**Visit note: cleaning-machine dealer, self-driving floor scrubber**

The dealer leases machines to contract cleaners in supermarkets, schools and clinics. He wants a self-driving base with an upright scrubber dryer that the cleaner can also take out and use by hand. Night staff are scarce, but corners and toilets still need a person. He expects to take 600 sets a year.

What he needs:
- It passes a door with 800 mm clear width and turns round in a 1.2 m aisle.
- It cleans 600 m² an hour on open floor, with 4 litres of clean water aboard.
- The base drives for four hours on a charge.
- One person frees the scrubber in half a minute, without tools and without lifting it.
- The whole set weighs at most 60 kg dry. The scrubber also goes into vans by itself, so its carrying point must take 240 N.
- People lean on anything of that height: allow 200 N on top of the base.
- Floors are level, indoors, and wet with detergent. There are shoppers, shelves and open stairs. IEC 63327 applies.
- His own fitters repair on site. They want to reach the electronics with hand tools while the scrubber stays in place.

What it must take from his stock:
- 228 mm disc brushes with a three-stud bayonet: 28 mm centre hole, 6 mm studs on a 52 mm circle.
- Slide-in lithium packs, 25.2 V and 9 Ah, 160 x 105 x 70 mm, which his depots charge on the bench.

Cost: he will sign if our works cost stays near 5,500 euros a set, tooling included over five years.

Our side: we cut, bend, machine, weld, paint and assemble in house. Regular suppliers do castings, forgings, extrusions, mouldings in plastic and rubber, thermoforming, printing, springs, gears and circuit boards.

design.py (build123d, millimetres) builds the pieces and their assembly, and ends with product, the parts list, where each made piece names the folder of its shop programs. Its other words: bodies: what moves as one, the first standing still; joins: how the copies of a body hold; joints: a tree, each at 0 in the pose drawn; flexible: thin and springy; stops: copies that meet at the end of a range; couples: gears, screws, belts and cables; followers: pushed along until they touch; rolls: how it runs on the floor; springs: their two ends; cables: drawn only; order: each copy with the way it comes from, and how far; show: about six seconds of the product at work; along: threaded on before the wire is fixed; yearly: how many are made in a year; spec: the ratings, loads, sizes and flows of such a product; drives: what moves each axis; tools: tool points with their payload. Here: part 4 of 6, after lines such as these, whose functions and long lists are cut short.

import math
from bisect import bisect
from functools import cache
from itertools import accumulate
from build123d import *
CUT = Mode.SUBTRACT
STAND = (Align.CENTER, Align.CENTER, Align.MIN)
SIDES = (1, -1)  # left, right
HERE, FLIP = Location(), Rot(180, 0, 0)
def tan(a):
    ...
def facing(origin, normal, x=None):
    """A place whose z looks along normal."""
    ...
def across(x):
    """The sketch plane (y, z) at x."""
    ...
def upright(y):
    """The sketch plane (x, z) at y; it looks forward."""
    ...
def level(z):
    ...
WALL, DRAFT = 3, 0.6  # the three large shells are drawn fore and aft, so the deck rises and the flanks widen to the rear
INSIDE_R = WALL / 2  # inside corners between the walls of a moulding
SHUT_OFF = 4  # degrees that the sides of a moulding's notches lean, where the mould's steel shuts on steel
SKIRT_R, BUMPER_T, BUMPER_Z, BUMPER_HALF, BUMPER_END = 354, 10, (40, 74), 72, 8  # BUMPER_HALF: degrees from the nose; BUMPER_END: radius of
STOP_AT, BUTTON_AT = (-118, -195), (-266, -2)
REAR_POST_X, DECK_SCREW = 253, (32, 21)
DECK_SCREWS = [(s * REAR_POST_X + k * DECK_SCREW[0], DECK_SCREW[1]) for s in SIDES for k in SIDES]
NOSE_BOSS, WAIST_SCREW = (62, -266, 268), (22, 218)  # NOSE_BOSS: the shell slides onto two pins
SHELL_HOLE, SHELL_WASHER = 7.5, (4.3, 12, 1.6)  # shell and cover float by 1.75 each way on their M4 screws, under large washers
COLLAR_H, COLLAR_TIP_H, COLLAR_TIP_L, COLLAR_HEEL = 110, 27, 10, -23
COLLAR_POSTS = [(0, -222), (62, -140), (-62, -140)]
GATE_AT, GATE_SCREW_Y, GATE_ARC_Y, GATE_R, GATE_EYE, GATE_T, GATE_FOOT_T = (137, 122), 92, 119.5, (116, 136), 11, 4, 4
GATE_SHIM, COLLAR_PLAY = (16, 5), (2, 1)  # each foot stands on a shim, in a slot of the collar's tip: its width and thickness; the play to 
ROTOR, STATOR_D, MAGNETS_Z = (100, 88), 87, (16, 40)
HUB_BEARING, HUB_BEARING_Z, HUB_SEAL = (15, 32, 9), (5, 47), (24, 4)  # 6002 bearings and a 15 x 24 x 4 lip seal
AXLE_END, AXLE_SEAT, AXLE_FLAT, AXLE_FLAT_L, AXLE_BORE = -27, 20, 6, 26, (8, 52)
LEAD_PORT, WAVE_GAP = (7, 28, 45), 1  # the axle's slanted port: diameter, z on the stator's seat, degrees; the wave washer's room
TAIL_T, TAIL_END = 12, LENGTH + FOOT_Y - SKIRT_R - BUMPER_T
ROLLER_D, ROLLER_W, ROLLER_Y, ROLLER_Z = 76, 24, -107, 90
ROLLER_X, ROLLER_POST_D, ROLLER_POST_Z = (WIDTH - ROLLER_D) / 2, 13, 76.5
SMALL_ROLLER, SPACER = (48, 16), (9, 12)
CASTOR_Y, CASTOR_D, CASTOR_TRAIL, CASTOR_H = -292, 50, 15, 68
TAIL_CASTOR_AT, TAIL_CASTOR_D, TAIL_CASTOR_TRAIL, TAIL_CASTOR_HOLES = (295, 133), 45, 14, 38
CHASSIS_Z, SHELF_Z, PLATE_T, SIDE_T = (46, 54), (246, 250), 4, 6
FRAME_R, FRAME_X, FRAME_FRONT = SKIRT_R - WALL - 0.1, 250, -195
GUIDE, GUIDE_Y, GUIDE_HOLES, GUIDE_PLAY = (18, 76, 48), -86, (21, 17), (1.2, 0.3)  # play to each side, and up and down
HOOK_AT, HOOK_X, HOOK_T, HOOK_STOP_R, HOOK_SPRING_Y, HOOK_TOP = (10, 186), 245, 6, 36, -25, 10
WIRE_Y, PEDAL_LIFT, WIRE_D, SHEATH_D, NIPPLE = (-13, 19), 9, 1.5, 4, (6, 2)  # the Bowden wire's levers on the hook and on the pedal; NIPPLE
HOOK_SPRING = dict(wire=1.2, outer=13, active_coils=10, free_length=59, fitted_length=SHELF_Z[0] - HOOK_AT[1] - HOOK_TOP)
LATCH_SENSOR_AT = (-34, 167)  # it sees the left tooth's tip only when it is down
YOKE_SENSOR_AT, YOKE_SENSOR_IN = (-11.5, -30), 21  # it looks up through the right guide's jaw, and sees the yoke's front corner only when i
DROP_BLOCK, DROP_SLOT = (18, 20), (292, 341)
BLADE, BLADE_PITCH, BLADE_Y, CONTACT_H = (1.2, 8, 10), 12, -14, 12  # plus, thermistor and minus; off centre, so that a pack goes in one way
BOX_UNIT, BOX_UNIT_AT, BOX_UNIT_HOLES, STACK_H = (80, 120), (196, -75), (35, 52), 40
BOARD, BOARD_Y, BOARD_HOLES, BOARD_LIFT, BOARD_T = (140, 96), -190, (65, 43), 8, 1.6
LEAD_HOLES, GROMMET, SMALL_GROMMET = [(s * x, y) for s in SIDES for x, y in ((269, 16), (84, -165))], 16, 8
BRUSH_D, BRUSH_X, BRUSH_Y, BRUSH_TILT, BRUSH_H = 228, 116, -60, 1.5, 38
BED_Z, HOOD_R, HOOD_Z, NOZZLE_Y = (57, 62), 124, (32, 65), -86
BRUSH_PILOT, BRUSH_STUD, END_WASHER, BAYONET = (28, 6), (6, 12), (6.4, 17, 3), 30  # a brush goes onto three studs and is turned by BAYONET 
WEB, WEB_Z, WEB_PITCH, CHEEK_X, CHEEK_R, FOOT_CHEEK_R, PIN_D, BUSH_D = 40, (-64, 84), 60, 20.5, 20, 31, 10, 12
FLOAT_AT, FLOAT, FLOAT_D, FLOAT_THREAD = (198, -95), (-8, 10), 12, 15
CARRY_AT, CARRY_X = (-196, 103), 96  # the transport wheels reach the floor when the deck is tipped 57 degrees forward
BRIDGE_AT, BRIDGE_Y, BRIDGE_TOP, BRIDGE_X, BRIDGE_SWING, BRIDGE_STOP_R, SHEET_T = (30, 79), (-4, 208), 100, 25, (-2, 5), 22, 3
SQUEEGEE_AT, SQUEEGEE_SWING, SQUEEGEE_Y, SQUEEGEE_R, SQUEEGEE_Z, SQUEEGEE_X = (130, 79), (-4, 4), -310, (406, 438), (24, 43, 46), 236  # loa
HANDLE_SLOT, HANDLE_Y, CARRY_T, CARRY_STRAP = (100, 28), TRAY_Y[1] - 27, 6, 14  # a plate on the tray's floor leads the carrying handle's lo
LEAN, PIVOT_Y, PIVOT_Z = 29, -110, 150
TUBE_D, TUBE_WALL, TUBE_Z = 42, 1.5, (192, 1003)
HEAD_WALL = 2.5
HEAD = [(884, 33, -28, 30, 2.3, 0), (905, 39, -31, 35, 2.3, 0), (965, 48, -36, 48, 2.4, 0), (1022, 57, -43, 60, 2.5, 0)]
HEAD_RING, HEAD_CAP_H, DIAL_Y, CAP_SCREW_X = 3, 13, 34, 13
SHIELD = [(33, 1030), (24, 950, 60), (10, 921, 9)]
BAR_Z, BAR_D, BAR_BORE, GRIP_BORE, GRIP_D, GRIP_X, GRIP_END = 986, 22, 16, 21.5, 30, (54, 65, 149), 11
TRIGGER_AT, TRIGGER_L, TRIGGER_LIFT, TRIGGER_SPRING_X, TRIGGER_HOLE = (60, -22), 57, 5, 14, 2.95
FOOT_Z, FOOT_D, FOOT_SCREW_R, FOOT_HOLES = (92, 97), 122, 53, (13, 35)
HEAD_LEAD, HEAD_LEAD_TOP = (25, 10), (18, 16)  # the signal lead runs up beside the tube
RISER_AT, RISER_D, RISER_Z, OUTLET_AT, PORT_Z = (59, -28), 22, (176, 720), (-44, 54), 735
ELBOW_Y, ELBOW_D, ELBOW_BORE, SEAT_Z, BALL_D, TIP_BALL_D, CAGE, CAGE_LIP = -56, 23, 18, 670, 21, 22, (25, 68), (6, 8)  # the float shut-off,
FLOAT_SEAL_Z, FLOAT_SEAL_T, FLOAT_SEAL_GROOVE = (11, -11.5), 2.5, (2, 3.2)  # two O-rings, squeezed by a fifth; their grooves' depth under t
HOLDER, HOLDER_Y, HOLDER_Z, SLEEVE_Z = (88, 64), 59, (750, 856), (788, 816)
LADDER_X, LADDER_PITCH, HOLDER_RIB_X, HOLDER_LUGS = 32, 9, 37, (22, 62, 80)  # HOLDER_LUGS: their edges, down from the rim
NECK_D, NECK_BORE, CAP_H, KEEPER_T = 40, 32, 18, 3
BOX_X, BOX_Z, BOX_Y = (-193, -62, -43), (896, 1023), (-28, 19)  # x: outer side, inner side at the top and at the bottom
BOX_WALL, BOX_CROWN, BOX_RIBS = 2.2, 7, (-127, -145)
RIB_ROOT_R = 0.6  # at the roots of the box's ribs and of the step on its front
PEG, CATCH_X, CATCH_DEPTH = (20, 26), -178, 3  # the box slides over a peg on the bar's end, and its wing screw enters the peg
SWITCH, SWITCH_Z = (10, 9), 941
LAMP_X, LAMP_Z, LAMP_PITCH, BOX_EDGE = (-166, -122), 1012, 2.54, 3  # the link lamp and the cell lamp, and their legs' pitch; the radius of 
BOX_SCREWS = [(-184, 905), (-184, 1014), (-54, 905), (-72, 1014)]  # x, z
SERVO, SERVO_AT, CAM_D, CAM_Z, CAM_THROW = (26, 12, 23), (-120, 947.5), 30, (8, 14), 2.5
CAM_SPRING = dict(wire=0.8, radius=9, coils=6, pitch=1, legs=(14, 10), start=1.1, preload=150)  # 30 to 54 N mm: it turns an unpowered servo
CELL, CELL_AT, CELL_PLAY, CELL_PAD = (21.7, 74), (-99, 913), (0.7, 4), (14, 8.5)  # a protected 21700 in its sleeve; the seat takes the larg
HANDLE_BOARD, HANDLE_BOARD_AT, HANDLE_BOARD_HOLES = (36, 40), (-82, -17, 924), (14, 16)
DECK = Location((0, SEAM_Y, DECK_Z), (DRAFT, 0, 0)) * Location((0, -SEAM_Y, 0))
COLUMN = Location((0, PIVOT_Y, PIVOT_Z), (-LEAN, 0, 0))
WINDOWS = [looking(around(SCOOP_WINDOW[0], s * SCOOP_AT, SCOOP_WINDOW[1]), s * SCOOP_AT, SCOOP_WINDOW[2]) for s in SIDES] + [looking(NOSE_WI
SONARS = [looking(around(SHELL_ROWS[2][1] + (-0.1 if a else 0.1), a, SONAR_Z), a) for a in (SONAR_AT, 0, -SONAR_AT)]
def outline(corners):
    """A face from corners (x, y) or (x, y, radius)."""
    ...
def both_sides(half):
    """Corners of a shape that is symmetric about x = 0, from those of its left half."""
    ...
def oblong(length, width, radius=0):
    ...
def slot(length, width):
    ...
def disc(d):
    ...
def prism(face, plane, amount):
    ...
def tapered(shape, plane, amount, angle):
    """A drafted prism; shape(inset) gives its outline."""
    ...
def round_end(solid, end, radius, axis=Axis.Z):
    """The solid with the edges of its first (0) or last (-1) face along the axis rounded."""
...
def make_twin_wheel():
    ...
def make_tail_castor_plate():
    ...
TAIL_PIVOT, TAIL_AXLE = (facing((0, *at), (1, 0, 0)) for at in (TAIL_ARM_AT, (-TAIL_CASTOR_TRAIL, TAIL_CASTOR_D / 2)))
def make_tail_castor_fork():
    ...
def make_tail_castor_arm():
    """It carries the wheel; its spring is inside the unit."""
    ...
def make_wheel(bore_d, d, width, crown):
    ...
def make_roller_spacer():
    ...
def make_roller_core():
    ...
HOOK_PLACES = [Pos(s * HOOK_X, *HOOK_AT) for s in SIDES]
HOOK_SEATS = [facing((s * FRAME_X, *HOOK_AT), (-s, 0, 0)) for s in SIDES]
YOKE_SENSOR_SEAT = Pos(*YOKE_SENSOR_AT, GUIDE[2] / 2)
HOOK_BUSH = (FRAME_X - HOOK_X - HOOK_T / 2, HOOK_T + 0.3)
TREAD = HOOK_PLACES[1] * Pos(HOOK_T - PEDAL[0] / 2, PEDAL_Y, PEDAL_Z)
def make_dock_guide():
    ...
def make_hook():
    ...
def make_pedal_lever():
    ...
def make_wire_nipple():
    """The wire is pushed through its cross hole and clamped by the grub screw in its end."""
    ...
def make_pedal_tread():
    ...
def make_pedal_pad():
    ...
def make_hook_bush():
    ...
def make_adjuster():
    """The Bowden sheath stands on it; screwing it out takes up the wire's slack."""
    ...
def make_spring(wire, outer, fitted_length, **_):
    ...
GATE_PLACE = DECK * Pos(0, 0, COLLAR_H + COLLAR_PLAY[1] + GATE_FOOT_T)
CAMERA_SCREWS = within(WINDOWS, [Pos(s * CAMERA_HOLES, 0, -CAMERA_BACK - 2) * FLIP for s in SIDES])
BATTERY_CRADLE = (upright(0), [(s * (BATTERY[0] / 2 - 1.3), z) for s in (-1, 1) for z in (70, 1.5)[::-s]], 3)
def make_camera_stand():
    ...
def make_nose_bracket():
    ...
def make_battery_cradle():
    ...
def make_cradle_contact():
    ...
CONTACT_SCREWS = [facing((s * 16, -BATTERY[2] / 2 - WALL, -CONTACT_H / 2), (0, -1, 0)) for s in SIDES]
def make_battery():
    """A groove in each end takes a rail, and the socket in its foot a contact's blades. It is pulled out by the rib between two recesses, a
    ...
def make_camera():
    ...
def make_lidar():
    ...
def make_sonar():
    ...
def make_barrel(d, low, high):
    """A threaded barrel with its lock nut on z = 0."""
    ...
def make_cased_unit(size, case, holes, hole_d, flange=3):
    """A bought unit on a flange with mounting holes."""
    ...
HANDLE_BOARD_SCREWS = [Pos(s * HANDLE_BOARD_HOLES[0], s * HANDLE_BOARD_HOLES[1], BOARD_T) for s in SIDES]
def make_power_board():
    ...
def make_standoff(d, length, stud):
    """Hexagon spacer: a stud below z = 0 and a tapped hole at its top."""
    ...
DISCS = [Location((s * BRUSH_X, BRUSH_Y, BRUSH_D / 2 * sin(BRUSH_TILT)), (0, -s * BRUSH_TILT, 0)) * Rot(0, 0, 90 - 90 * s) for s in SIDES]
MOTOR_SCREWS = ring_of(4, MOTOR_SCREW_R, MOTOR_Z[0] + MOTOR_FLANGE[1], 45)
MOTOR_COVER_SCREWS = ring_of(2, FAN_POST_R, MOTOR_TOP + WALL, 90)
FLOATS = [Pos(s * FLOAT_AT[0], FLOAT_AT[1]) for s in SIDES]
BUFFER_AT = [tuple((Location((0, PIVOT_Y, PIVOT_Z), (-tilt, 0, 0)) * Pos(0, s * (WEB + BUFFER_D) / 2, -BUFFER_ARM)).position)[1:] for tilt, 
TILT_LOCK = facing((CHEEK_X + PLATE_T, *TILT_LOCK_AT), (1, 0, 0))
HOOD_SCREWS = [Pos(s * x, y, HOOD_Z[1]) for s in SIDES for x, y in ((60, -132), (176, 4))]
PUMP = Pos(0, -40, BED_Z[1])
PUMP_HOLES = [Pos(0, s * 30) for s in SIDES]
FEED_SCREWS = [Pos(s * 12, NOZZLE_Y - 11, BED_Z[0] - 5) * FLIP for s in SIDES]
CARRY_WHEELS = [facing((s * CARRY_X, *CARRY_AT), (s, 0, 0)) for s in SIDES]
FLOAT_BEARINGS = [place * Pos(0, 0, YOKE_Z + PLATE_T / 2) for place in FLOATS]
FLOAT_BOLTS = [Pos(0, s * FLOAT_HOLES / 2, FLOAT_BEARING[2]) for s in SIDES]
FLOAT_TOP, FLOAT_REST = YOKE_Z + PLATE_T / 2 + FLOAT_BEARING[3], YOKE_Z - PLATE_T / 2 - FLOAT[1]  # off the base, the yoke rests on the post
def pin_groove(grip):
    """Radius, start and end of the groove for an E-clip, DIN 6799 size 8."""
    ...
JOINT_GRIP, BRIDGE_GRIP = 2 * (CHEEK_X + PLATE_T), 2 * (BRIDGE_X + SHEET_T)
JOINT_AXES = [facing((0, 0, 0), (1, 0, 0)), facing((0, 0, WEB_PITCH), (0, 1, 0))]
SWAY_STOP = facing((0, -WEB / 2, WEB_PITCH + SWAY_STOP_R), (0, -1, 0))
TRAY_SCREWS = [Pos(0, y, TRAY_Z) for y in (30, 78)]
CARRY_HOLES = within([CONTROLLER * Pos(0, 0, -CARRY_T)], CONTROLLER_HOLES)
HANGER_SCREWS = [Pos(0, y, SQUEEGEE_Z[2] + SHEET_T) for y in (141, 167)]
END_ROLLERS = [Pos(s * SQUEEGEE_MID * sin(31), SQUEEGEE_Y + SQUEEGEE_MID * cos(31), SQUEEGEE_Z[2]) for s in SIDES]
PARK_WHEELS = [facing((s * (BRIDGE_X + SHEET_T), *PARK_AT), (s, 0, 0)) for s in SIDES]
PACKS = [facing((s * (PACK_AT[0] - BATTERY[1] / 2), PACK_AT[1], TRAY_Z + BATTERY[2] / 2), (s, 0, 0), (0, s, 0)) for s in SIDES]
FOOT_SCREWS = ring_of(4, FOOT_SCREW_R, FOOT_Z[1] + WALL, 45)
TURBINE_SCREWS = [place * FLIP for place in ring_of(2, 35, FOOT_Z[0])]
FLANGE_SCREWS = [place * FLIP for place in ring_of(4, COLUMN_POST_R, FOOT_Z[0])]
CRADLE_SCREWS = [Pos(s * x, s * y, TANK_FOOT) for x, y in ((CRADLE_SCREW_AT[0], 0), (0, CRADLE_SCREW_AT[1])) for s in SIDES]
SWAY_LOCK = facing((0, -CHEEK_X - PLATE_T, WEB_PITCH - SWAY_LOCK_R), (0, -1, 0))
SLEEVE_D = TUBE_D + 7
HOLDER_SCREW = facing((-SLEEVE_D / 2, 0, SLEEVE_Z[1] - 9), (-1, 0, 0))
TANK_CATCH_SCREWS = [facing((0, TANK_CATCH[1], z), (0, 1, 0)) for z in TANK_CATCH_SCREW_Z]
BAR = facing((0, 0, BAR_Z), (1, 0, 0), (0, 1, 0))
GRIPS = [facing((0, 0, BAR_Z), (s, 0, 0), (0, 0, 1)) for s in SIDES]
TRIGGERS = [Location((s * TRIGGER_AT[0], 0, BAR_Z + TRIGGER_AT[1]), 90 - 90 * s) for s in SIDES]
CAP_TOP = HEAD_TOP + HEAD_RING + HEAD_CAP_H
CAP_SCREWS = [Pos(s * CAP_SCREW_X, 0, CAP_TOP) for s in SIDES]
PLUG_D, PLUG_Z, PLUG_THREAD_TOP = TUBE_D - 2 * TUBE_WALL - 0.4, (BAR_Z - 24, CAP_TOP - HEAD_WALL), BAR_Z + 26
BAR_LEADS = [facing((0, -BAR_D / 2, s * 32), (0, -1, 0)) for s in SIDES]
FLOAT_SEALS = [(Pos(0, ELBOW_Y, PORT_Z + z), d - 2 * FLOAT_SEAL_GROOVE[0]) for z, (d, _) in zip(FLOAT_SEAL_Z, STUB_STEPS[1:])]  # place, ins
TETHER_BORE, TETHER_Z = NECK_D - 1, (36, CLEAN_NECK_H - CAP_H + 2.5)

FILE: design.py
def make_tether():
    """A rubber ring under the filler cap, with a loop to hang a cloth in."""
    low, high = TETHER_Z
    with BuildPart() as tether:
        add(peg(HERE, NECK_D + 12, low, high))
        with BuildSketch(across(0)):
            add(outline([(23, low), (32, low - 8), (42, low - 8), (42, 87, 9), (62, 87, 9), (62, 72), (58, 66), (62, 60), (58, 54), (62, 48), (62, 18), (73, 18, 3), (73, 98, 18), (31, 98, 18), (31, high + 10, 10), (25, high), (23, high)]))
        extrude(amount=6, both=True)
        with BuildLine(mode=Mode.PRIVATE):
            spine = FilletPolyline((36.5, 60), (36.5, 92.5), (67.5, 92.5), (67.5, 24), radius=13)
        cells = [Location(spine @ (k / 16), Vector(1, 0).get_signed_angle(spine % (k / 16), Vector(0, 0, 1))) for k in range(17)]
        add([prism(cell * oblong(4.5, 5), across(s * 6), -s * 3) for cell in cells for s in SIDES], mode=CUT)  # a row of pockets in each side
        bore([HERE], TETHER_BORE, low, high)
    return tether.part


def holder_form(wall):
    return tapered(lambda inset: Pos(0, HOLDER_Y) * oblong(*(v - 2 * (wall + inset) for v in HOLDER), 8 - wall), level(HOLDER_Z[1]), HOLDER_Z[0] - HOLDER_Z[1] + wall, 1.5)


def over_sleeve():
    """The room above the holder's sleeve, where the tube shows."""
    return peg(HERE, SLEEVE_D, SLEEVE_Z[1], HOLDER_Z[1] + 1, -0.6)


def ladder_windows(out=4):
    """Three windows in each of the two pads on the holder's front; a slide forms them."""
    front = HOLDER_Y - HOLDER[1] / 2
    return [prism(Pos(s * LADDER_X, HOLDER_Z[1] - 6 - k * LADDER_PITCH) * oblong(5.5, 6), upright(front - 0.3), out) for s in SIDES for k in range(3)]


def rib_notches(out=6):
    """The gap between the two lugs of each rear rib; a second slide forms it."""
    back, (upper, lower) = HOLDER_Y + HOLDER[1] / 2 + 2, (HOLDER_Z[1] - z for z in HOLDER_LUGS[:2])
    gap = outline([(back, lower + 3), (back + 5, lower), (back + out, lower), (back + out, upper), (back + 5, upper), (back, upper - 3)])
    return [prism(gap, across(s * HOLDER_RIB_X - 4), 8) for s in SIDES]


def make_holder(drilled=True):
    """A bin for a bottle and cloths, on a sleeve round the tube."""
    top = HOLDER_Z[1]
    rib = lambda x, y, w, d, deep: tapered(lambda inset: Pos(x, y) * oblong(w - 2 * inset, d - 2 * inset), level(top), -deep, 0.6)
    with BuildPart() as holder:
        add(holder_form(0))
        add([peg(HERE, SLEEVE_D, *SLEEVE_Z[::-1], 0.6), *(rib(s * 13, 24, 3, 12, top - SLEEVE_Z[0]) for s in SIDES)])
        add([rib(s * LADDER_X, HOLDER_Y - HOLDER[1] / 2 - 0.5, 10, 5, 3 * LADDER_PITCH + 3) for s in SIDES])
        add([rib(s * HOLDER_RIB_X, HOLDER_Y + HOLDER[1] / 2, 4, 12, HOLDER_LUGS[2]) for s in SIDES])
        add([round_end(holder_form(HEAD_WALL), 0, INSIDE_R), over_sleeve(), *ladder_windows(), *rib_notches()], mode=CUT)
        fillet([edge for edge in holder.edges() if edge.bounding_box().size.Z > top - SLEEVE_Z[1] and SLEEVE_D / 2 < edge.center().Y < HOLDER_Y - HOLDER[1] / 2 + HEAD_WALL and abs(edge.center().X) < SLEEVE_D / 2],
               HEAD_WALL / 2)  # where the sleeve's ribs meet the bin
        bore([HERE], TUBE_D + 0.8, *SLEEVE_Z[::-1], 0.55)
        if drilled:
            bore([HOLDER_SCREW], 4.5, 1, -6)
    return holder.part


def head_form(wall):
    return body(HEAD, wall, (6, 0))


def make_head(drilled=True):
    with BuildPart() as head:
        add(head_form(0))
        add(body([(z, half + 0.8, front - 0.8, *more) for z, half, front, *more in HEAD]) & prism(outline(both_sides(SHIELD)), upright(-12), 40))  # the raised shield
        add(head_form(HEAD_WALL), mode=CUT)
        bore([Pos(0, 0, HEAD[0][0])], TUBE_D + 0.4, -1, 4)
        bore([Pos(*HEAD_LEAD_TOP, HEAD[0][0])], 6.5, -1, 4)
        if drilled:
            bore([BAR], BAR_D + 0.2, -70, 70)
    return head.part


def head_rim(z, grow):
    _, half, front, back, n, mid = HEAD[-1]
    return Wire(section(z, half + grow, front - grow, back + grow, n, n, mid, tan(2)))


def make_head_ring():
    with BuildPart() as ring:
        extrude(Face(head_rim(0, 2), [head_rim(0, -6)]), amount=HEAD_RING, dir=(0, 0, 1))
        extrude(Face(head_rim(0, -HEAD_WALL - 0.9), [head_rim(0, -6)]), amount=2, dir=(0, 0, -1))  # its spigot in the head
    return ring.part


def head_cap_form(wall):
    return Solid.make_loft([head_rim(z, grow - wall) for z, grow in ((0, 2.5), (2, 2.45), (HEAD_CAP_H - 7 - wall / 3, 1.5), (HEAD_CAP_H - 2.5 - wall * 0.7, -1.5), (HEAD_CAP_H - wall, -8 + wall * 0.7))], ruled=True)


def make_head_cap():
    with BuildPart() as cap:
        add(head_cap_form(0))
        add(head_cap_form(HEAD_WALL), mode=CUT)
        bore([Pos(s * CAP_SCREW_X, 0, HEAD_CAP_H) for s in SIDES], 4.5, 0, -HEAD_WALL)
        bore([Pos(0, DIAL_Y, HEAD_CAP_H)], 16.2, 0, -HEAD_WALL)
    return cap.part


def make_dial():
    with BuildPart() as dial:
        add([peg(HERE, 16, -18, 0), peg(HERE, 28, 0, 4)])
        extrude(slot(26, 7), amount=9)
    return dial.part


def make_tube_plug():
    """Bonded in, it shuts the tube, which carries the suction, and holds the handlebar and the cap."""
    with BuildPart() as plug:
        add(peg(HERE, PLUG_D, *PLUG_Z))
        bore([BAR], BAR_D + 0.1, -TUBE_D, TUBE_D)
        bore([HERE], 5, BAR_Z, PLUG_THREAD_TOP)
        bore([HERE], 8, PLUG_THREAD_TOP, PLUG_Z[1])
        bore(CAP_SCREWS, 4, 0, -HEAD_WALL - 12)
        bore(CAP_SCREWS, 3.3, 0, -HEAD_WALL - 16)
    return plug.part


def make_handlebar():
    half = GRIP_X[2] + GRIP_END - 4
    with BuildPart() as bar:
        with BuildSketch():
            Circle(BAR_D / 2)
            Circle(BAR_BORE / 2, mode=CUT)
        extrude(amount=half, both=True)
        bore(BAR_LEADS, SMALL_GROMMET, 1, -7)
    return bar.part


def make_grip():
    return make_sleeve(GRIP_BORE, GRIP_D, GRIP_X[2] - GRIP_X[1])


def grip_end_form(wall):
    r, top = GRIP_D / 2 + 0.2 - 1.35 * wall, GRIP_END - wall
    return lathe([(0, 0), (r, 0), (r - top * tan(DRAFT), top, 4 - wall), (0, top)])


def make_grip_end():
    with BuildPart() as end:
        add(grip_end_form(0))
        add(grip_end_form(3), mode=CUT)
    return end.part


def make_box_peg():
    """It stands in for the right grip's end."""
    r, socket, top = GRIP_D / 2, BAR_D / 2 + 0.1, GRIP_END + PEG[1]
    with BuildPart() as end:
        add(lathe([(socket, 0), (r, 0), (r, GRIP_END - 1), (r - 1, GRIP_END), (PEG[0] / 2, GRIP_END), (PEG[0] / 2, top - 2), (PEG[0] / 2 - 2, top), (0, top), (0, GRIP_END - 3), (socket, GRIP_END - 3)]))
        bore([facing((0, PEG[0] / 2, -CATCH_X - GRIP_X[2]), (0, 1, 0))], 5.5, 1, -CATCH_DEPTH)
    return end.part


def make_trigger_collar():
    length = GRIP_X[1] - GRIP_X[0]
    with BuildPart() as collar:
        add(peg(HERE, GRIP_D, 0, length))
        extrude(upright(0) * outline([(-12, 2), (-12, 10), (TRIGGER_AT[1] - 4, 10, 3.9), (TRIGGER_AT[1] - 4, 2, 3.9)]), amount=3, both=True)
        bore([HERE], BAR_D + 0.2, 0, length)
        bore([facing((TRIGGER_AT[1], 0, TRIGGER_AT[0] - GRIP_X[0]), (0, 1, 0))], 3.3, -4, 4)
    return collar.part


def trigger_form(wall):
    """x runs out along the grip from the pivot; the heel rests against the collar."""
    under = -TRIGGER_AT[1] - GRIP_D / 2
    side = [(-7 + wall, -7 + wall, 2.5 - wall), (TRIGGER_SPRING_X + 10, -7 + wall, 20), (TRIGGER_SPRING_X + 22, -4 + wall, 20), (TRIGGER_L - wall - 0.5, -4 + wall, 2.5 - wall), (TRIGGER_L - wall, under + 2), (-7.3 + wall, under + 2)]
    return prism(outline(side), upright(8), 16) & prism(outline([(s * (5.2 - wall + 0.3 * k), z) for s in SIDES for k, z in ((0, -8), (1, under + 2))[::s]]), across(-20), 100)


def trigger_top():
    under = -TRIGGER_AT[1] - GRIP_D / 2
    tip = under - TRIGGER_L * tan(TRIGGER_LIFT)
    return prism(outline([(-20, under), (-4.5, under), (0, under - 1.5), (TRIGGER_L + 20, tip - 1.2), (TRIGGER_L + 20, 30), (-20, 30)]), upright(40), 80)


def make_trigger(drilled=True):
    with BuildPart() as trigger:
        add(trigger_form(0))
        add([trigger_form(2), trigger_top()], mode=CUT)
        add(peg(Pos(TRIGGER_SPRING_X), 3.4, -5, -2, 3))  # the spring's post
        if drilled:
            bore([facing((0, 0, 0), (0, 1, 0))], TRIGGER_HOLE, -8, 8)
    return trigger.part


# ---------------------------------------------------------------- the handle box: a servo works the right trigger
BOX_POSTS = [facing((x, 0, z), (0, 1, 0)) for x, z in BOX_SCREWS]
SERVO_PLACE = facing((SERVO_AT[0], 0, SERVO_AT[1]), (1, 0, 0), (0, 0, 1))
CAM_SCREW = Pos(0, 0, CAM_Z[1])
CELL_PLACE = facing((CELL_AT[0], 0, CELL_AT[1]), (-1, 0, 0))
CELL_PAD_PLACE = facing((sum(BOX_RIBS) / 2, BOX_Y[1] - BOX_WALL, CELL_AT[1]), (0, -1, 0))
SOCKET = facing((BOX_X[0], 0, 922), (-1, 0, 0), (0, 0, 1))
SWITCH_PLACE = facing((BOX_X[0], -SWITCH[1] / 2, SWITCH_Z), (-1, 0, 0), (0, 0, 1))
BOX_LEAD = facing((0, 0, 963), (1, 0, 0))
HANDLE_BOARD_PLACE = facing(HANDLE_BOARD_AT, (0, 1, 0), (1, 0, 0))
CATCH = facing((CATCH_X, BOX_Y[1], BAR_Z), (0, 1, 0), (0, 0, 1))
CATCH_BOSS, CATCH_HEAD = PEG[0] / 2 + 0.6 - BOX_Y[1], PEG[0] / 2 - CATCH_DEPTH + 20 - BOX_Y[1]  # the insert's face and the bolt's head, from the box's back

CAM_PEG = Pos(2 - CAM_SPRING["legs"][1], -CAM_SPRING["radius"] - CAM_SPRING["wire"] / 2 - 1.5)
CROWN_X, CROWN_R = (BOX_X[0] + BOX_X[2]) / 2, (((BOX_X[2] - BOX_X[0]) / 2) ** 2 + BOX_CROWN**2) / (2 * BOX_CROWN)
PIPS = [facing((x, BOX_Y[0] + CROWN_R - math.sqrt(CROWN_R**2 - (x - CROWN_X) ** 2), LAMP_Z), (0, -1, 0), (1, 0, 0)) for x in LAMP_X]
LAMP_SEAT, LAMP_LEAD = -BOX_WALL - 0.5, facing((0, 0, LAMP_Z), (1, 0, 0))


def box_outline(inset):
    (outer, top, bottom), (low, high) = BOX_X, BOX_Z
    return outline([(outer + inset, low + inset, 6 - inset), (bottom - inset * 1.15, low + inset, 6 - inset), (top - inset * 0.85, high - inset, 6 - inset), (outer + inset, high - inset, 6 - inset)])


def box_crown(wall):
    return peg(Location((CROWN_X, BOX_Y[0] + CROWN_R), 90), 2 * (CROWN_R - wall), BOX_Z[0] - 10, BOX_Z[1] + 10)


def box_form(side, wall):
    """The front (side -1) or back (side 1) half as a solid, or its room."""
    form = tapered(lambda inset: box_outline(wall + inset), upright(0), -BOX_Y[1] + wall if side > 0 else 5 - BOX_Y[0], 1.5)
    form = form if side > 0 else (form & box_crown(wall)).solid()
    return round_end(form, -(side > 0), BOX_EDGE - wall, Axis.Y)


def box_bays(side):
    """A half's room between its two long ribs and the short one, whose roots are rounded."""
    ribs = [*((x, sum(BOX_Z) / 2, 140) for x in BOX_RIBS), (-GRIP_X[2] - GRIP_END - 0.85, BAR_Z + 24, 80)]
    with BuildPart() as bays:
        add(box_form(side, BOX_WALL))
        add([tapered(lambda inset: Pos(x, z) * oblong(1.4 + 2 * inset, length + 2 * inset), upright(0), -side * 30, 0.5) for x, z, length in ribs], mode=CUT)
        roots = bays.edges(Select.NEW).filter_by(lambda edge: side * edge.center().Y > 1)
    return [bay.fillet(RIB_ROOT_R, [edge for edge in bay.edges() if edge in roots]) for bay in bays.solids()]


def socket_barrel(z0, z1, place=SOCKET):
    """The charge socket's barrel; two flats keep it from turning."""
    return prism((disc(12) & oblong(20, 10.5)).face(), Plane(place).offset(z0), z1 - z0)


def box_notches(side):
    """The openings at the seam: for the grip with its trigger, the socket and the switch."""
    grip = prism(outline([(0, BAR_Z - 33), (side * 8, BAR_Z - 32), (side * 15.6, BAR_Z - 8, 10), (side * 15.6, BAR_Z + 15.6, 15), (0, BAR_Z + 16)]), across(-64), 24)
    switch = tapered(lambda inset: Pos(BOX_X[0], SWITCH_Z) * oblong(12, SWITCH[0] + 1.3 - 2 * inset), upright(0), SWITCH[1], SHUT_OFF)
    return [grip, socket_barrel(4, -4), *[switch] * (side < 0)]


def box_plugs(side):
    """The core's steel in the notches, which ends on a taper outside the wall."""
    reach = tapered(lambda inset: box_outline(inset - 2), upright(0), -side * 20, SHUT_OFF)
    return [notch & reach for notch in box_notches(side)]


def box_half(side):
    """What both halves share: walls, ribs that slide on the grip and hold the servo and the cell, a rib that meets the peg's shoulder, and the notches."""
    with BuildPart() as half:
        add(box_form(side, 0))
        add(box_bays(side), mode=CUT)
        inside = box_form(side, BOX_WALL / 2)
        add([peg(place, 6, 0, side * 30, -0.6) & inside for place in BOX_POSTS])
        bore([GRIPS[1]], GRIP_D + 0.4, 100, GRIP_X[2])
        bore([GRIPS[1]], PEG[0] + 0.4, GRIP_X[2], GRIP_X[2] + GRIP_END + 4)
        bore([CELL_PLACE], CELL[0] + CELL_PLAY[0], 0, CELL[1])
        bore([BOX_LEAD], 7, BOX_RIBS[1] - 2, BOX_RIBS[0] + 2)
        bore([LAMP_LEAD], 3, LAMP_X[0], LAMP_X[1])
        add(prism(Pos(-SERVO[2] / 2 + 6) * oblong(SERVO[2], SERVO[1]), Plane(SERVO_PLACE), -SERVO[0] - 2), mode=CUT)
        add(box_notches(side), mode=CUT)
    return half.part


def make_box_front():
    step = [(-163, 998), (-147, 998), (-146, 962, 10), (-126, 950, 10), (-68, 930), (-68, 924), (-160, 924, 8)]
    recess = (prism(outline(step), upright(-15), 20) - box_crown(0.7)).solid()
    bosses = [HANDLE_BOARD_PLACE * place * Pos(0, 0, -BOARD_T) for place in HANDLE_BOARD_SCREWS]
    with BuildPart() as front:
        add(box_half(-1))
        add(recess.fillet(RIB_ROOT_R, recess.faces().filter_by(GeomType.CYLINDER).sort_by(SortBy.AREA)[-1].edges()), mode=CUT)
        add([peg(place, 4.6, 0, -12, -1) & box_crown(BOX_WALL / 2) for place in bosses])
        add([peg(place, 5.6, LAMP_SEAT, 0.8) for place in PIPS])  # the lamps look out of two raised pips
        bore(PIPS, 3.1, LAMP_SEAT, 1)
        bore(bosses, 1.8, 0, -6, 0.5)
        bore(BOX_POSTS, 2.4, 0, -18, 0.5)
    return front.part


def make_box_back():
    with BuildPart() as back:
        add(box_half(1))
        bore(BOX_POSTS, 3.5, 0, BOX_Y[1], 0.5)
        add(peg(CATCH, 10, CATCH_BOSS, -1, -1))
        bore([CATCH], 6, CATCH_BOSS, CATCH_BOSS + 6)
        bore([CATCH], 5.5, CATCH_BOSS, 0)
        stops = [CELL_AT[0] - CELL[1] / 2 + s * (CELL[1] + CELL_PLAY[1] + 3.2) / 2 for s in SIDES]
        add([peg(facing((x, 0, CELL_AT[1] - 6), (0, 1, 0)), 3, 0, BOX_Y[1] - 1, -0.6) for x in stops])
        leg = (SERVO_PLACE * Pos(CAM_SPRING["legs"][0] - 2.5, -CAM_SPRING["radius"] - CAM_SPRING["wire"] / 2, CAM_SPRING["start"])).position
        add(peg(facing(leg, (0, 1, 0)), 4, 0, BOX_Y[1] - 1 - leg.Y, -1))  # the cam spring's fixed leg bears on it
    return back.part


def make_box_tab():
    """The wing of the screw that frees the box from the grip; a hexagon bolt is bonded into it."""
    with BuildPart() as tab:
        extrude(outline([(-25, 0), (25, 0), (21, 32, 5), (7, 32, 5), (2, 20, 3), (-4, 31, 3), (-17, 31, 4)]), amount=6, both=True)
        with BuildSketch(upright(CATCH_HEAD - 1)):
            RegularPolygon(FLATS[5] / 2 + 0.1, 6, major_radius=False)
        extrude(amount=-30, mode=CUT)
        bore([facing((0, 0, 0), (0, 1, 0))], 5.3, 0, CATCH_HEAD)
    return tab.part


def make_servo():
    with BuildPart() as servo:
        extrude(Pos(-SERVO[2] / 2 + 6) * oblong(SERVO[2], SERVO[1]), amount=-SERVO[0] - 2)
        extrude(level(BOX_RIBS[0] - SERVO_AT[0] - 1.1) * Pos(-SERVO[2] / 2 + 6) * oblong(SERVO[2] + 8, SERVO[1]), amount=BOX_RIBS[1] - BOX_RIBS[0] + 2.2)  # its ears lie between the ribs
        bore([HERE], 5.1, 0, -4)
    return servo.part


def servo_stub(play):
    return peg(HERE, 5 + play, -4, CAM_Z[1] - 1.5) - prism(Pos(4 + play / 2) * oblong(4, 8), level(6), 10)


def make_servo_shaft():
    with BuildPart() as shaft:
        add(servo_stub(0))
        bore([CAM_SCREW], 2, 0, -7.5)
    return shaft.part


def make_cam():
    with BuildPart() as cam:
        add([peg(Pos(-CAM_THROW), CAM_D, *CAM_Z), peg(HERE, 2 * CAM_SPRING["radius"] - 3, 0.6, CAM_Z[0]), peg(CAM_PEG, 3, CAM_Z[0] - 3.5, CAM_Z[0])])
        add(servo_stub(0.1), mode=CUT)
        bore([CAM_SCREW], 2.4, 0, -2)
    return cam.part


def cam_spring_legs(radius, coils, pitch, legs, start, **_):
    """The roots of the leg on the box and of the leg on the cam; it is wound left-handed, so that the servo closes its coils."""
    return [facing((0, -radius, start), (1, 0, 0)), facing((0, -radius, start + coils * pitch), (-1, 0, 0))]


def make_cam_spring():
    wire, radius, roots = CAM_SPRING["wire"], CAM_SPRING["radius"], cam_spring_legs(**CAM_SPRING)
    with BuildPart() as spring:
        with BuildSketch(Plane.XZ):
            with Locations((radius, sum(root.position.Z for root in roots) / 2)):
                Rectangle(wire + 0.1, CAM_SPRING["coils"] * CAM_SPRING["pitch"] + wire + 0.1)
        revolve(axis=Axis.Z)
        add([peg(root, wire, 0, length) for root, length in zip(roots, CAM_SPRING["legs"])])
    return spring.part


def make_cell_pad():
    """Foam tape, drawn as it lies on the cell: squeezed by 30 percent."""
    with BuildPart() as pad:
        Box(CELL_PAD[0], CELL_PAD[0], CELL_PAD[1], align=STAND)
        bore([CELL_PAD_PLACE.inverse() * CELL_PLACE], CELL[0], 0, CELL[1])
    return pad.part


def make_cylinder(d, length):
    with BuildPart() as cylinder:
        Cylinder(d / 2, length, align=STAND)
    return cylinder.part


def make_box_switch():
    with BuildPart() as switch:
        extrude(oblong(SWITCH[0], SWITCH[1] - 0.1), amount=-10.6)
        extrude(oblong(SWITCH[0] + 2, SWITCH[1] - 0.1, 1), amount=0.8)  # the wall lies between this bezel and the flange
        extrude(level(-BOX_WALL - 0.4) * oblong(SWITCH[0] + 4, SWITCH[1] - 0.1), amount=-1.5)
    return switch.part


def make_charge_socket():
    with BuildPart() as socket:
        with BuildSketch():
            RegularPolygon(13, 6)
        extrude(amount=3)
        add([socket_barrel(0, -14, HERE), peg(HERE, 16, -BOX_WALL - 0.4, -BOX_WALL - 2.4)])
    return socket.part


# ---------------------------------------------------------------- standard parts
FLATS = {2.5: 5, 3: 5.5, 4: 7, 5: 8, 6: 10, 8: 13, 10: 16, 16: 19, 22: 27}  # across the flats of a nut


def make_screw(kind, d, length):
    r, shank = d / 2, [(0, -length), (0.4 * d, -length), (d / 2, 0.1 * d - length)]
    cap, button, pan = 0.75 * d + 0.5, 0.875 * d if d > 5 else 0.95 * d, 0.95 * d
    profile, top = {"ISO4762": ([*shank, (r, 0), (cap, 0), (cap, d, 0.1 * d), (0, d)], d),
                    "ISO7380": ([*shank, (r, 0), (button, 0), (button, 0.1 * d), (0.8 * button, 0.33 * d), (0.42 * button, 0.55 * d), (0, 0.55 * d)], 0.55 * d),
                    "ISO10642": ([*shank, (r, -0.62 * d), (1.12 * d, 0), (0, 0)], 0),
                    "ISO4026": ([*shank, (r, 0), (0, 0)], 0),
                    "TAPPING": ([(0, -length), (0.1 * d, -length), (r, 0.8 * d - length), (r, 0), (pan, 0), (pan, 0.83 * d, 0.35 * d), (0, 0.83 * d)], 0.83 * d)}[kind]
    with BuildPart() as screw:
        add(lathe(profile))
        with BuildSketch(level(top)):
            RegularPolygon(0.34 * d, 6)
        extrude(amount=-0.4 * d, mode=CUT)
    return screw.part


def make_bolt(d, length):
    with BuildPart() as bolt:
        add(lathe([(0, -length), (0.4 * d, -length), (d / 2, 0.1 * d - length), (d / 2, 0), (0, 0)]))
        with BuildSketch():
            RegularPolygon(FLATS[d] / 2, 6, major_radius=False)
        extrude(amount=0.7 * d)
    return bolt.part


def make_nut(d, high, collar=0):
    with BuildPart() as nut:
        with BuildSketch():
            RegularPolygon(FLATS[d] / 2, 6, major_radius=False)
        extrude(amount=high)
        if collar:
            add(peg(HERE, 0.92 * FLATS[d], high, high + collar))
        bore([HERE], d, 0, high + collar)
    return nut.part


def make_clip(groove):
    outer, thick = {8: (16, 1), 9: (18.5, 1.1)}[groove]
    with BuildPart() as clip:
        with BuildSketch():
            Circle(outer / 2)
            Circle(groove / 2, mode=CUT)
            Rectangle(outer, 0.85 * groove, align=(Align.MIN, Align.CENTER), mode=CUT)
        extrude(amount=thick)
    return clip.part


def make_lamp(d):
    with BuildPart() as lamp:
        add(lathe([(0, 0), (d / 2 + 0.4, 0), (d / 2 + 0.4, 1), (d / 2, 1), (d / 2, 1.72 * d, d / 2 - 0.1), (0, 1.72 * d)]))
        with BuildSketch():
            with GridLocations(1, LAMP_PITCH, 1, 2):
                Rectangle(0.5, 0.5)
        extrude(amount=-4)
    return lamp.part


@cache
def make_standard(name):
    """A part by its name in the standards, such as ISO4762 M6x35."""
    kind, size = name.split()
    d, length = (float(v) for v in (size.lstrip("M") + "x0").split("x")[:2])
    hanging = lambda shape: Compound(shape.moved(Pos(0, 0, -length)).solids())
    makers = {"ISO7040": lambda: make_nut(d, *{5: (4.7, 1.5), 6: (5.2, 1.8), 8: (6.8, 2.4), 10: (8.4, 3)}[d]), "ISO7089": lambda: make_sleeve(d + 0.4, 2 * d, 1.6),
              "DIN6799": lambda: make_clip(d), "INSERT": lambda: hanging(make_sleeve(d, d + 1, length)), "ROD": lambda: hanging(make_cylinder(d, length)),
              "MAGNET": lambda: make_cylinder(d, length), "ORING": lambda: Solid.make_torus((d + length) / 2, length / 2), "LED": lambda: make_lamp(d), "ISO4017": lambda: make_bolt(d, length),
              "ISO2338": lambda: lathe([(0, 0), (0.4 * d, 0), (d / 2, 0.1 * d), (d / 2, length - 0.1 * d), (0.4 * d, length), (0, length)])}
    return makers[kind]() if kind in makers else make_screw(kind, d, length)


# ---------------------------------------------------------------- places
def lifted(places, z):
    return [place * Pos(0, 0, z) for place in places]


def flipped(places, z=0):
    return [place * Pos(0, 0, z) * FLIP for place in places]


def on_column(places):
    return within([COLUMN], places)


CASTOR = Pos(0, CASTOR_Y)
CASTOR_AXLE = facing((0, CASTOR_Y - CASTOR_TRAIL, CASTOR_D / 2), (1, 0, 0))
TAIL_AXLES = within(TAIL_CASTORS, [TAIL_AXLE * Pos(0, 0, -10)])
HUB_BEARINGS = within(WHEELS, [Pos(0, 0, z) for z in HUB_BEARING_Z])
HOOK_SPRINGS = [Pos(s * HOOK_X, HOOK_AT[0] + HOOK_SPRING_Y, HOOK_AT[1] + HOOK_TOP) for s in SIDES]
LATCH_SENSOR, YOKE_SENSOR = facing((FRAME_X + SIDE_T, *LATCH_SENSOR_AT), (1, 0, 0)), GUIDES[1] * YOKE_SENSOR_SEAT
DROP_SENSORS = flipped(DROPS, -DROP_BLOCK[1] / 2)
NIPPLES = [place * across(0).location * Pos(y, NIPPLE[1]) * Rot(0, 90 + 90 * s, 0) for place, y, s in zip(HOOK_PLACES, WIRE_Y, SIDES)]
BASE_PACK = BATTERY_PLACE * Pos(0, 0, BATTERY_CRADLE[2] + CONTACT_H)
STOP, BUTTON = DECK * Pos(STOP_AT), DECK * Pos(BUTTON_AT)
DECK_PLACES = [DECK * Pos(at) for at in DECK_SCREWS]
COLLAR_STANDOFF = COLLAR_H - WALL - 12
COLLAR_BOSSES = flipped([DECK * Pos(at) for at in COLLAR_POSTS], COLLAR_STANDOFF)
GATE_EYES, GATE_FEET = ([GATE_PLACE * Pos(s * GATE_AT[0], y) for s in SIDES] for y in (GATE_AT[1], GATE_SCREW_Y))
STACK_POSTS, BOARD_POSTS = within([STACK], four(*BOX_UNIT_HOLES, 3)), within([BOARD_PLACE], four(*BOARD_HOLES, -BOARD_LIFT))
COMPUTER = STACK * Pos(0, 0, 3 + STACK_H)
JOINT_PINS = [facing((JOINT_GRIP / 2, PIVOT_Y, PIVOT_Z), (-1, 0, 0)), COLUMN * facing((0, JOINT_GRIP / 2, WEB_PITCH), (0, -1, 0), (1, 0, 0))]
BRIDGE_PINS = [facing((BRIDGE_GRIP / 2, *at), (-1, 0, 0)) for at in (BRIDGE_AT, SQUEEGEE_AT)]
JOINT_BUSHES = on_column(within(JOINT_AXES, [Pos(0, 0, WEB / 2 - 15), FLIP * Pos(0, 0, WEB / 2 - 15)]))
SMALL_ROLLERS = PARK_WHEELS + END_ROLLERS
TRIGGER_SPRINGS = on_column(within(TRIGGERS, [Pos(TRIGGER_SPRING_X, 0, -5)]))
TRIGGER_PINS = on_column(within(TRIGGERS, [facing((0, -6, 0), (0, 1, 0))]))
LOCKS = [TILT_LOCK, COLUMN * SWAY_LOCK]
BUFFERS = [facing((0, *at), (1, 0, 0)) for at in BUFFER_AT]
BRUSHES = [place * Rot(0, 0, BAYONET * (s - 1)) for place, s in zip(DISCS, SIDES)]
FLOAT_SEAT, BOX_CATCH = COLUMN * Pos(0, ELBOW_Y, SEAT_Z), COLUMN * CATCH
# the bridge has a stop in each cheek, for the jerk when the scrubber is lifted by its handle; the squeegee has one
BRIDGE_STOPS = [facing((s * (CHEEK_X + PLATE_T), y + way * BRIDGE_STOP_R, z), (s, 0, 0)) for s, (y, z), way in ((-1, BRIDGE_AT, -1), (-1, SQUEEGEE_AT, 1), (1, BRIDGE_AT, -1))]
TANK_SOCKETS = on_column([Pos(*at, TUBE_Z[0]) for at in (RISER_AT, OUTLET_AT)])
GROMMETS = [Pos(*at, SHELF_Z[1]) for at in LEAD_HOLES] + on_column(flipped([Pos(s * FOOT_HOLES[0], FOOT_HOLES[1]) for s in SIDES], FOOT_Z[0]))
SMALL_GROMMETS = flipped([BUMPER_LEAD], FRAME_R - PLATE_T - SKIRT_R) + on_column([Pos(*HEAD_LEAD, TUBE_Z[0]), *within([BAR], BAR_LEADS)])
DIAL = COLUMN * Pos(0, DIAL_Y, CAP_TOP)
TANK_CAPS = on_column([DIRTY_NECK * Pos(0, 0, DIRTY_NECK_H), CLEAN_NECK * Pos(0, 0, CLEAN_NECK_H)])

# name: the standard part, and the places of its copies. Screws in metal that have no lock nut go in with threadlocker.
STANDARD = {
    "Hub screw": ("ISO10642 M3x10", within(WHEELS, HUB_SCREW_PLACES)),  # the cover goes on with liquid gasket
    "Clamp screw": ("ISO4762 M6x40", CLAMP_SCREWS),
    "Tail castor screw": ("ISO7380 M5x12", TAIL_SCREWS),
    "Castor nut": ("ISO7040 M10", [CASTOR * Pos(0, 0, CASTOR_H + 3)]),
    "Roller screw": ("ISO7380 M8x50", lifted(ROLLERS, ROLLER_W)),
    "Guide screw": ("ISO4762 M4x25", within(GUIDES, flipped(within([across(-GUIDE[0]).location], four(*GUIDE_HOLES))))),
    "Hook washer": ("ISO7089 M6", lifted(HOOK_SEATS, sum(HOOK_BUSH))),
    "Hook screw": ("ISO7380 M6x16", lifted(HOOK_SEATS, sum(HOOK_BUSH) + 1.6)),
    "Hook stop": ("ISO4762 M5x6", [facing((s * FRAME_X, *HOOK_STOP_AT), (-s, 0, 0)) for s in SIDES]),
    "Spring seat": ("ISO4762 M4x6", SPRING_SEATS),
    "Lidar screw": ("ISO7380 M4x8", LIDAR_SCREWS),
    "Camera screw": ("ISO4762 M3x8", CAMERA_SCREWS),
    "Bracket screw": ("ISO7380 M4x6", within(CAMERA_STANDS, STAND_HOLES)),
    "Post screw": ("ISO7380 M3x6", POST_SCREWS),
    "Dock contact screw": ("ISO7380 M3x8", DOCK_PLUG_SCREWS + DOCK_SOCKET_SCREWS),
    "Cradle screw": ("ISO7380 M4x12", lifted(within([BATTERY_PLACE], CRADLE_HOLES), 5)),
    "Computer screw": ("ISO7380 M4x8", lifted(STACK_POSTS, STACK_H + 3)),
    "Board screw": ("ISO7380 M3x6", lifted(BOARD_POSTS, BOARD_LIFT + BOARD_T)),
    "Skirt screw": ("ISO10642 M4x8", SKIRT_SCREWS),
    "Waist screw": ("ISO7380 M3x16", WAIST_SCREWS),
    "Collar insert": ("INSERT M4x8", COLLAR_BOSSES),
    "Collar screw": ("ISO7380 M4x10", lifted(COLLAR_BOSSES, COLLAR_STANDOFF + WALL)),
    "Gate post screw": ("ISO4762 M6x8", GATE_POST_SCREWS),
    "Gate foot screw": ("ISO4762 M5x20", GATE_FEET),
    "Gate screw": ("ISO7380 M5x25", lifted(GATE_EYES[:1], GATE_T + 0.2)),
    "Gate nut": ("ISO7040 M5", flipped(GATE_FEET + GATE_EYES[:1], -GATE_FOOT_T - GATE_SHIM[1] - SHEET_T)),
    "Deck screw": ("ISO7380 M4x10", lifted(DECK_PLACES, SHELL_WASHER[2])),
    "Nose screw": ("ISO7380 M4x16", lifted(NOSE_SCREWS, PLATE_T)),  # they stand out of their lugs as pins
    "Cover screw": ("ISO7380 M4x10", lifted(COVER_PLACES, SHELL_WASHER[2])),
    "Hood screw": ("ISO7380 M4x8", HOOD_SCREWS),
    "Pump screw": ("ISO7380 M4x8", lifted(within([PUMP], PUMP_HOLES), 3)),
    "Feed screw": ("ISO7380 M4x10", FEED_SCREWS),
    "Motor screw": ("ISO4762 M5x20", within(DISCS, MOTOR_SCREWS)),
    "Motor cover screw": ("ISO7380 M4x10", within(DISCS, MOTOR_COVER_SCREWS)),
    "Shaft screw": ("ISO7380 M6x20", flipped(DISCS, BRUSH_H - BRUSH_PILOT[1] - END_WASHER[2])),
    "Float screw": ("ISO4762 M8x16", flipped(FLOATS, BED_Z[0])),
    "Yoke screw": ("ISO4762 M5x10", within(FLOAT_BEARINGS, FLOAT_BOLTS)),
    "Float clip": ("DIN6799 9", lifted(FLOATS, FLOAT_TOP - FLOAT[0])),
    "Transport axle": ("ROD M8x262", [facing((131, *CARRY_AT), (1, 0, 0))]),
    "Transport nut": ("ISO7040 M8", lifted(CARRY_WHEELS, ROLLER_W)),
    "Buffer screw": ("ISO4762 M8x60", lifted(BUFFERS, JOINT_GRIP / 2)),
    "Buffer nut": ("ISO7040 M8", flipped(BUFFERS, -JOINT_GRIP / 2)),

    "Pin clip": ("DIN6799 8", lifted(JOINT_PINS, pin_groove(JOINT_GRIP)[1]) + lifted(BRIDGE_PINS, pin_groove(BRIDGE_GRIP)[1])),
    "Joint stop": ("ISO2338 8x50", on_column([SWAY_STOP * Pos(0, 0, -WEB / 2 - 25)])),
    "Bridge stop": ("ISO4762 M5x12", BRIDGE_STOPS),
    "Bridge stop nut": ("ISO7040 M5", flipped(BRIDGE_STOPS[:1], -PLATE_T) + flipped(BRIDGE_STOPS[1:2], -SHEET_T) + flipped(BRIDGE_STOPS[2:], -PLATE_T)),
    "Tray screw": ("ISO7380 M5x16", TRAY_SCREWS),
    "Carry screw": ("ISO7380 M5x25", lifted(CARRY_HOLES, CARRY_T + 3)),
    "Tray nut": ("ISO7040 M5", flipped(TRAY_SCREWS + CARRY_HOLES, -WALL - SHEET_T)),
    "Contact screw": ("ISO7380 M4x8", within(PACKS, CONTACT_SCREWS)),
    "Hanger screw": ("ISO7380 M5x16", HANGER_SCREWS),
    "Hanger nut": ("ISO7040 M5", flipped(HANGER_SCREWS, -SHEET_T - WALL)),
    "Small roller screw": ("ISO7380 M6x30", lifted(SMALL_ROLLERS, SMALL_ROLLER[1])),
    "Small roller nut": ("ISO7040 M6", flipped(PARK_WHEELS, -SHEET_T) + flipped(END_ROLLERS, -WALL)),
    "Turbine screw": ("ISO4762 M5x12", on_column(TURBINE_SCREWS)),
    "Foot screw": ("ISO7380 M5x8", on_column(FOOT_SCREWS)),
    "Flange screw": ("ISO4762 M6x100", on_column(FLANGE_SCREWS)),
    "Tank cradle screw": ("ISO10642 M4x8", on_column(CRADLE_SCREWS)),
    **{name: (f"ORING {d}x{FLOAT_SEAL_T}", on_column([place])) for name, (place, d) in zip(("Upper float seal", "Float seal"), FLOAT_SEALS)},
    "Catch screw": ("TAPPING 4.2x13", on_column(TANK_CATCH_SCREWS)),  # with sealant, as they pierce the tube
    "Holder screw": ("TAPPING 4.2x9.5", on_column([HOLDER_SCREW])),  # with sealant, as it pierces the tube
    "Bar screw": ("ISO4026 M5x12", on_column([Pos(0, 0, BAR_Z + BAR_D / 2 + 12)])),
    "Cap screw": ("ISO7380 M4x12", on_column(CAP_SCREWS)),
    "Trigger magnet": ("MAGNET 5x3", on_column(within(TRIGGERS, [Pos(46, 0, -2)]))),
    "Cam screw": ("ISO4762 M2x6", on_column([SERVO_PLACE * CAM_SCREW])),
    "Handle board screw": ("TAPPING 2.2x6.5", on_column(within([HANDLE_BOARD_PLACE], HANDLE_BOARD_SCREWS))),
    "Box lamp": ("LED 3", on_column(lifted(PIPS, LAMP_SEAT - 1))),
    "Tab insert": ("INSERT M5x6", flipped([BOX_CATCH], CATCH_BOSS)),
    "Tab screw": ("ISO4017 M5x20", lifted([BOX_CATCH], CATCH_HEAD)),
    "Box screw": ("TAPPING 2.9x32", on_column(lifted(BOX_POSTS, BOX_Y[1]))),
}


def copies_at(places, piece):
    return [place * piece for place in places]


def standard(name):
    return copies_at(STANDARD[name][1], make_standard(STANDARD[name][0]))


if __name__ == "__main__":
    assembly = Compound(children=[
        HERE * make_chassis_plate(),  # Chassis plate-1
        *copies_at(SIDE_PLATES, make_side_plate()),  # Side plate
        HERE * make_front_post(),  # Front post-1
        HERE * make_bumper_rail(),  # Bumper rail-1
        HERE * make_castor_seat(),  # Castor seat-1
        *copies_at(DROPS, make_drop_block()),  # Drop block
        *copies_at(lifted(ROLLERS, CHASSIS_Z[1] - ROLLER_Z), make_roller_post()),  # Roller post
        HERE * make_shelf(),  # Shelf-1
        *copies_at([Pos(s * REAR_POST_X) for s in SIDES], make_rear_post()),  # Rear post
        *copies_at([Pos(s * NOSE_BOSS[0]) for s in SIDES], make_nose_lug()),  # Nose lug
        *copies_at(WHEELS, make_axle()),  # Axle
        *copies_at(lifted(WHEELS, MAGNETS_Z[0]), make_stator()),  # Stator
        *copies_at(lifted(WHEELS, MAGNETS_Z[0]), make_sleeve(ROTOR[1], ROTOR[0] - 0.05, MAGNETS_Z[1] - MAGNETS_Z[0])),  # Rotor
        *copies_at(lifted(WHEELS, MAGNETS_Z[1]), make_sleeve(AXLE_SEAT + 0.05, 50, 3.5)),  # Encoder
        *copies_at(lifted(WHEELS, HUB_BEARING_Z[1] - 2), make_sleeve(38, 50, 2)),  # Encoder ring
        *copies_at(HUB_BEARINGS, make_sleeve(HUB_BEARING[0], 20.4, HUB_BEARING[2])),  # Bearing inner ring
        *copies_at(HUB_BEARINGS, make_sleeve(20.5, *HUB_BEARING[1:])),  # Bearing outer ring
        *copies_at(lifted(WHEELS, HUB_BEARING_Z[1] - WAVE_GAP), make_wave_washer()),  # Wave washer
        *copies_at(WHEELS, make_sleeve(HUB_BEARING[0], *HUB_SEAL)),  # Lip seal
        *copies_at(WHEELS, make_hub_drum()),  # Hub drum
        *copies_at(WHEELS, make_hub_cover()),  # Hub cover
        *copies_at(WHEELS, make_tyre()),  # Tyre
        *copies_at(BLOCKS, make_axle_block()),  # Axle block
        *copies_at([Location((0, 0, TAIL_Z + TAIL_T / 2), (0, 90 - 90 * s, 0)) for s in SIDES], make_tail_plate()),  # Tail plate
        *copies_at(TAIL_CASTORS, make_tail_castor_plate()),  # Tail castor plate
        *copies_at(TAIL_CASTORS, make_tail_castor_fork()),  # Tail castor fork
        *copies_at(TAIL_CASTORS, make_tail_castor_arm()),  # Tail castor arm
        *copies_at(TAIL_AXLES, make_wheel(6.1, TAIL_CASTOR_D, 20, 5)),  # Tail castor wheel
        CASTOR * make_castor_stem(),  # Castor stem-1
        CASTOR * make_castor_fork(),  # Castor fork-1
        CASTOR_AXLE * make_twin_wheel(),  # Twin wheel-1
        *copies_at(lifted(ROLLERS, ROLLER_POST_Z - ROLLER_Z), make_roller_spacer()),  # Roller spacer
        *copies_at(ROLLERS, make_sleeve(8.1, 12.5, ROLLER_W)),  # Roller sleeve
        *copies_at(ROLLERS, make_roller_core()),  # Roller core
        *copies_at(ROLLERS, make_wheel(48, ROLLER_D, ROLLER_W, 9)),  # Roller tyre
        *copies_at(GUIDES, make_dock_guide()),  # Dock guide
        *copies_at(HOOK_SEATS, make_hook_bush()),  # Hook bush
        HOOK_PLACES[0] * across(0).location * make_hook(),  # Hook-1
        HOOK_PLACES[1] * across(0).location * make_pedal_lever(),  # Pedal lever-1
        TREAD * make_pedal_tread(),  # Pedal tread-1
        TREAD * make_pedal_pad(),  # Pedal pad-1
        *copies_at(ADJUSTERS, make_adjuster()),  # Wire adjuster
        *copies_at(HOOK_SPRINGS, make_spring(**HOOK_SPRING)),  # Hook spring
        *copies_at(NIPPLES, make_wire_nipple()),  # Wire nipple
        LATCH_SENSOR * make_barrel(8, -SIDE_T, 18),  # Latch sensor-1
        YOKE_SENSOR * make_barrel(8, -YOKE_SENSOR_IN, 9),  # Yoke sensor-1
        *copies_at(DROP_SENSORS, make_barrel(12, -DROP_BLOCK[1] - 4, 10)),  # Drop sensor
        LIDAR * make_lidar(),  # Lidar-1
        *copies_at(WINDOWS, make_camera()),  # Camera
        *copies_at(CAMERA_STANDS, make_camera_stand()),  # Camera stand
        HERE * make_nose_bracket(),  # Nose bracket-1
        *copies_at(SONARS, make_sonar()),  # Sonar
        BATTERY_PLACE * make_battery_cradle(),  # Battery cradle-1
        BASE_PACK * make_cradle_contact(),  # Cradle contact-1
        *copies_at([BASE_PACK, *PACKS], make_battery()),  # Battery
        STACK * make_cased_unit(BOX_UNIT, (76, 92, 30), four(*BOX_UNIT_HOLES), 4.5),  # Wheel driver-1
        *copies_at(STACK_POSTS, make_standoff(4, STACK_H, 8)),  # Stack standoff
        COMPUTER * make_cased_unit(BOX_UNIT, (76, 92, 38), four(*BOX_UNIT_HOLES), 4.5),  # Computer-1
        *copies_at(BOARD_POSTS, make_standoff(3, BOARD_LIFT, 4)),  # Board standoff
        BOARD_PLACE * make_power_board(),  # Power board-1
        HERE * make_skirt(),  # Skirt-1
        HERE * make_bumper(),  # Bumper-1
        HERE * make_upper_shell(),  # Upper shell-1
        HERE * make_rear_cover(),  # Rear cover-1
        *copies_at(DECK_PLACES + COVER_PLACES, make_sleeve(*SHELL_WASHER)),  # Shell washer
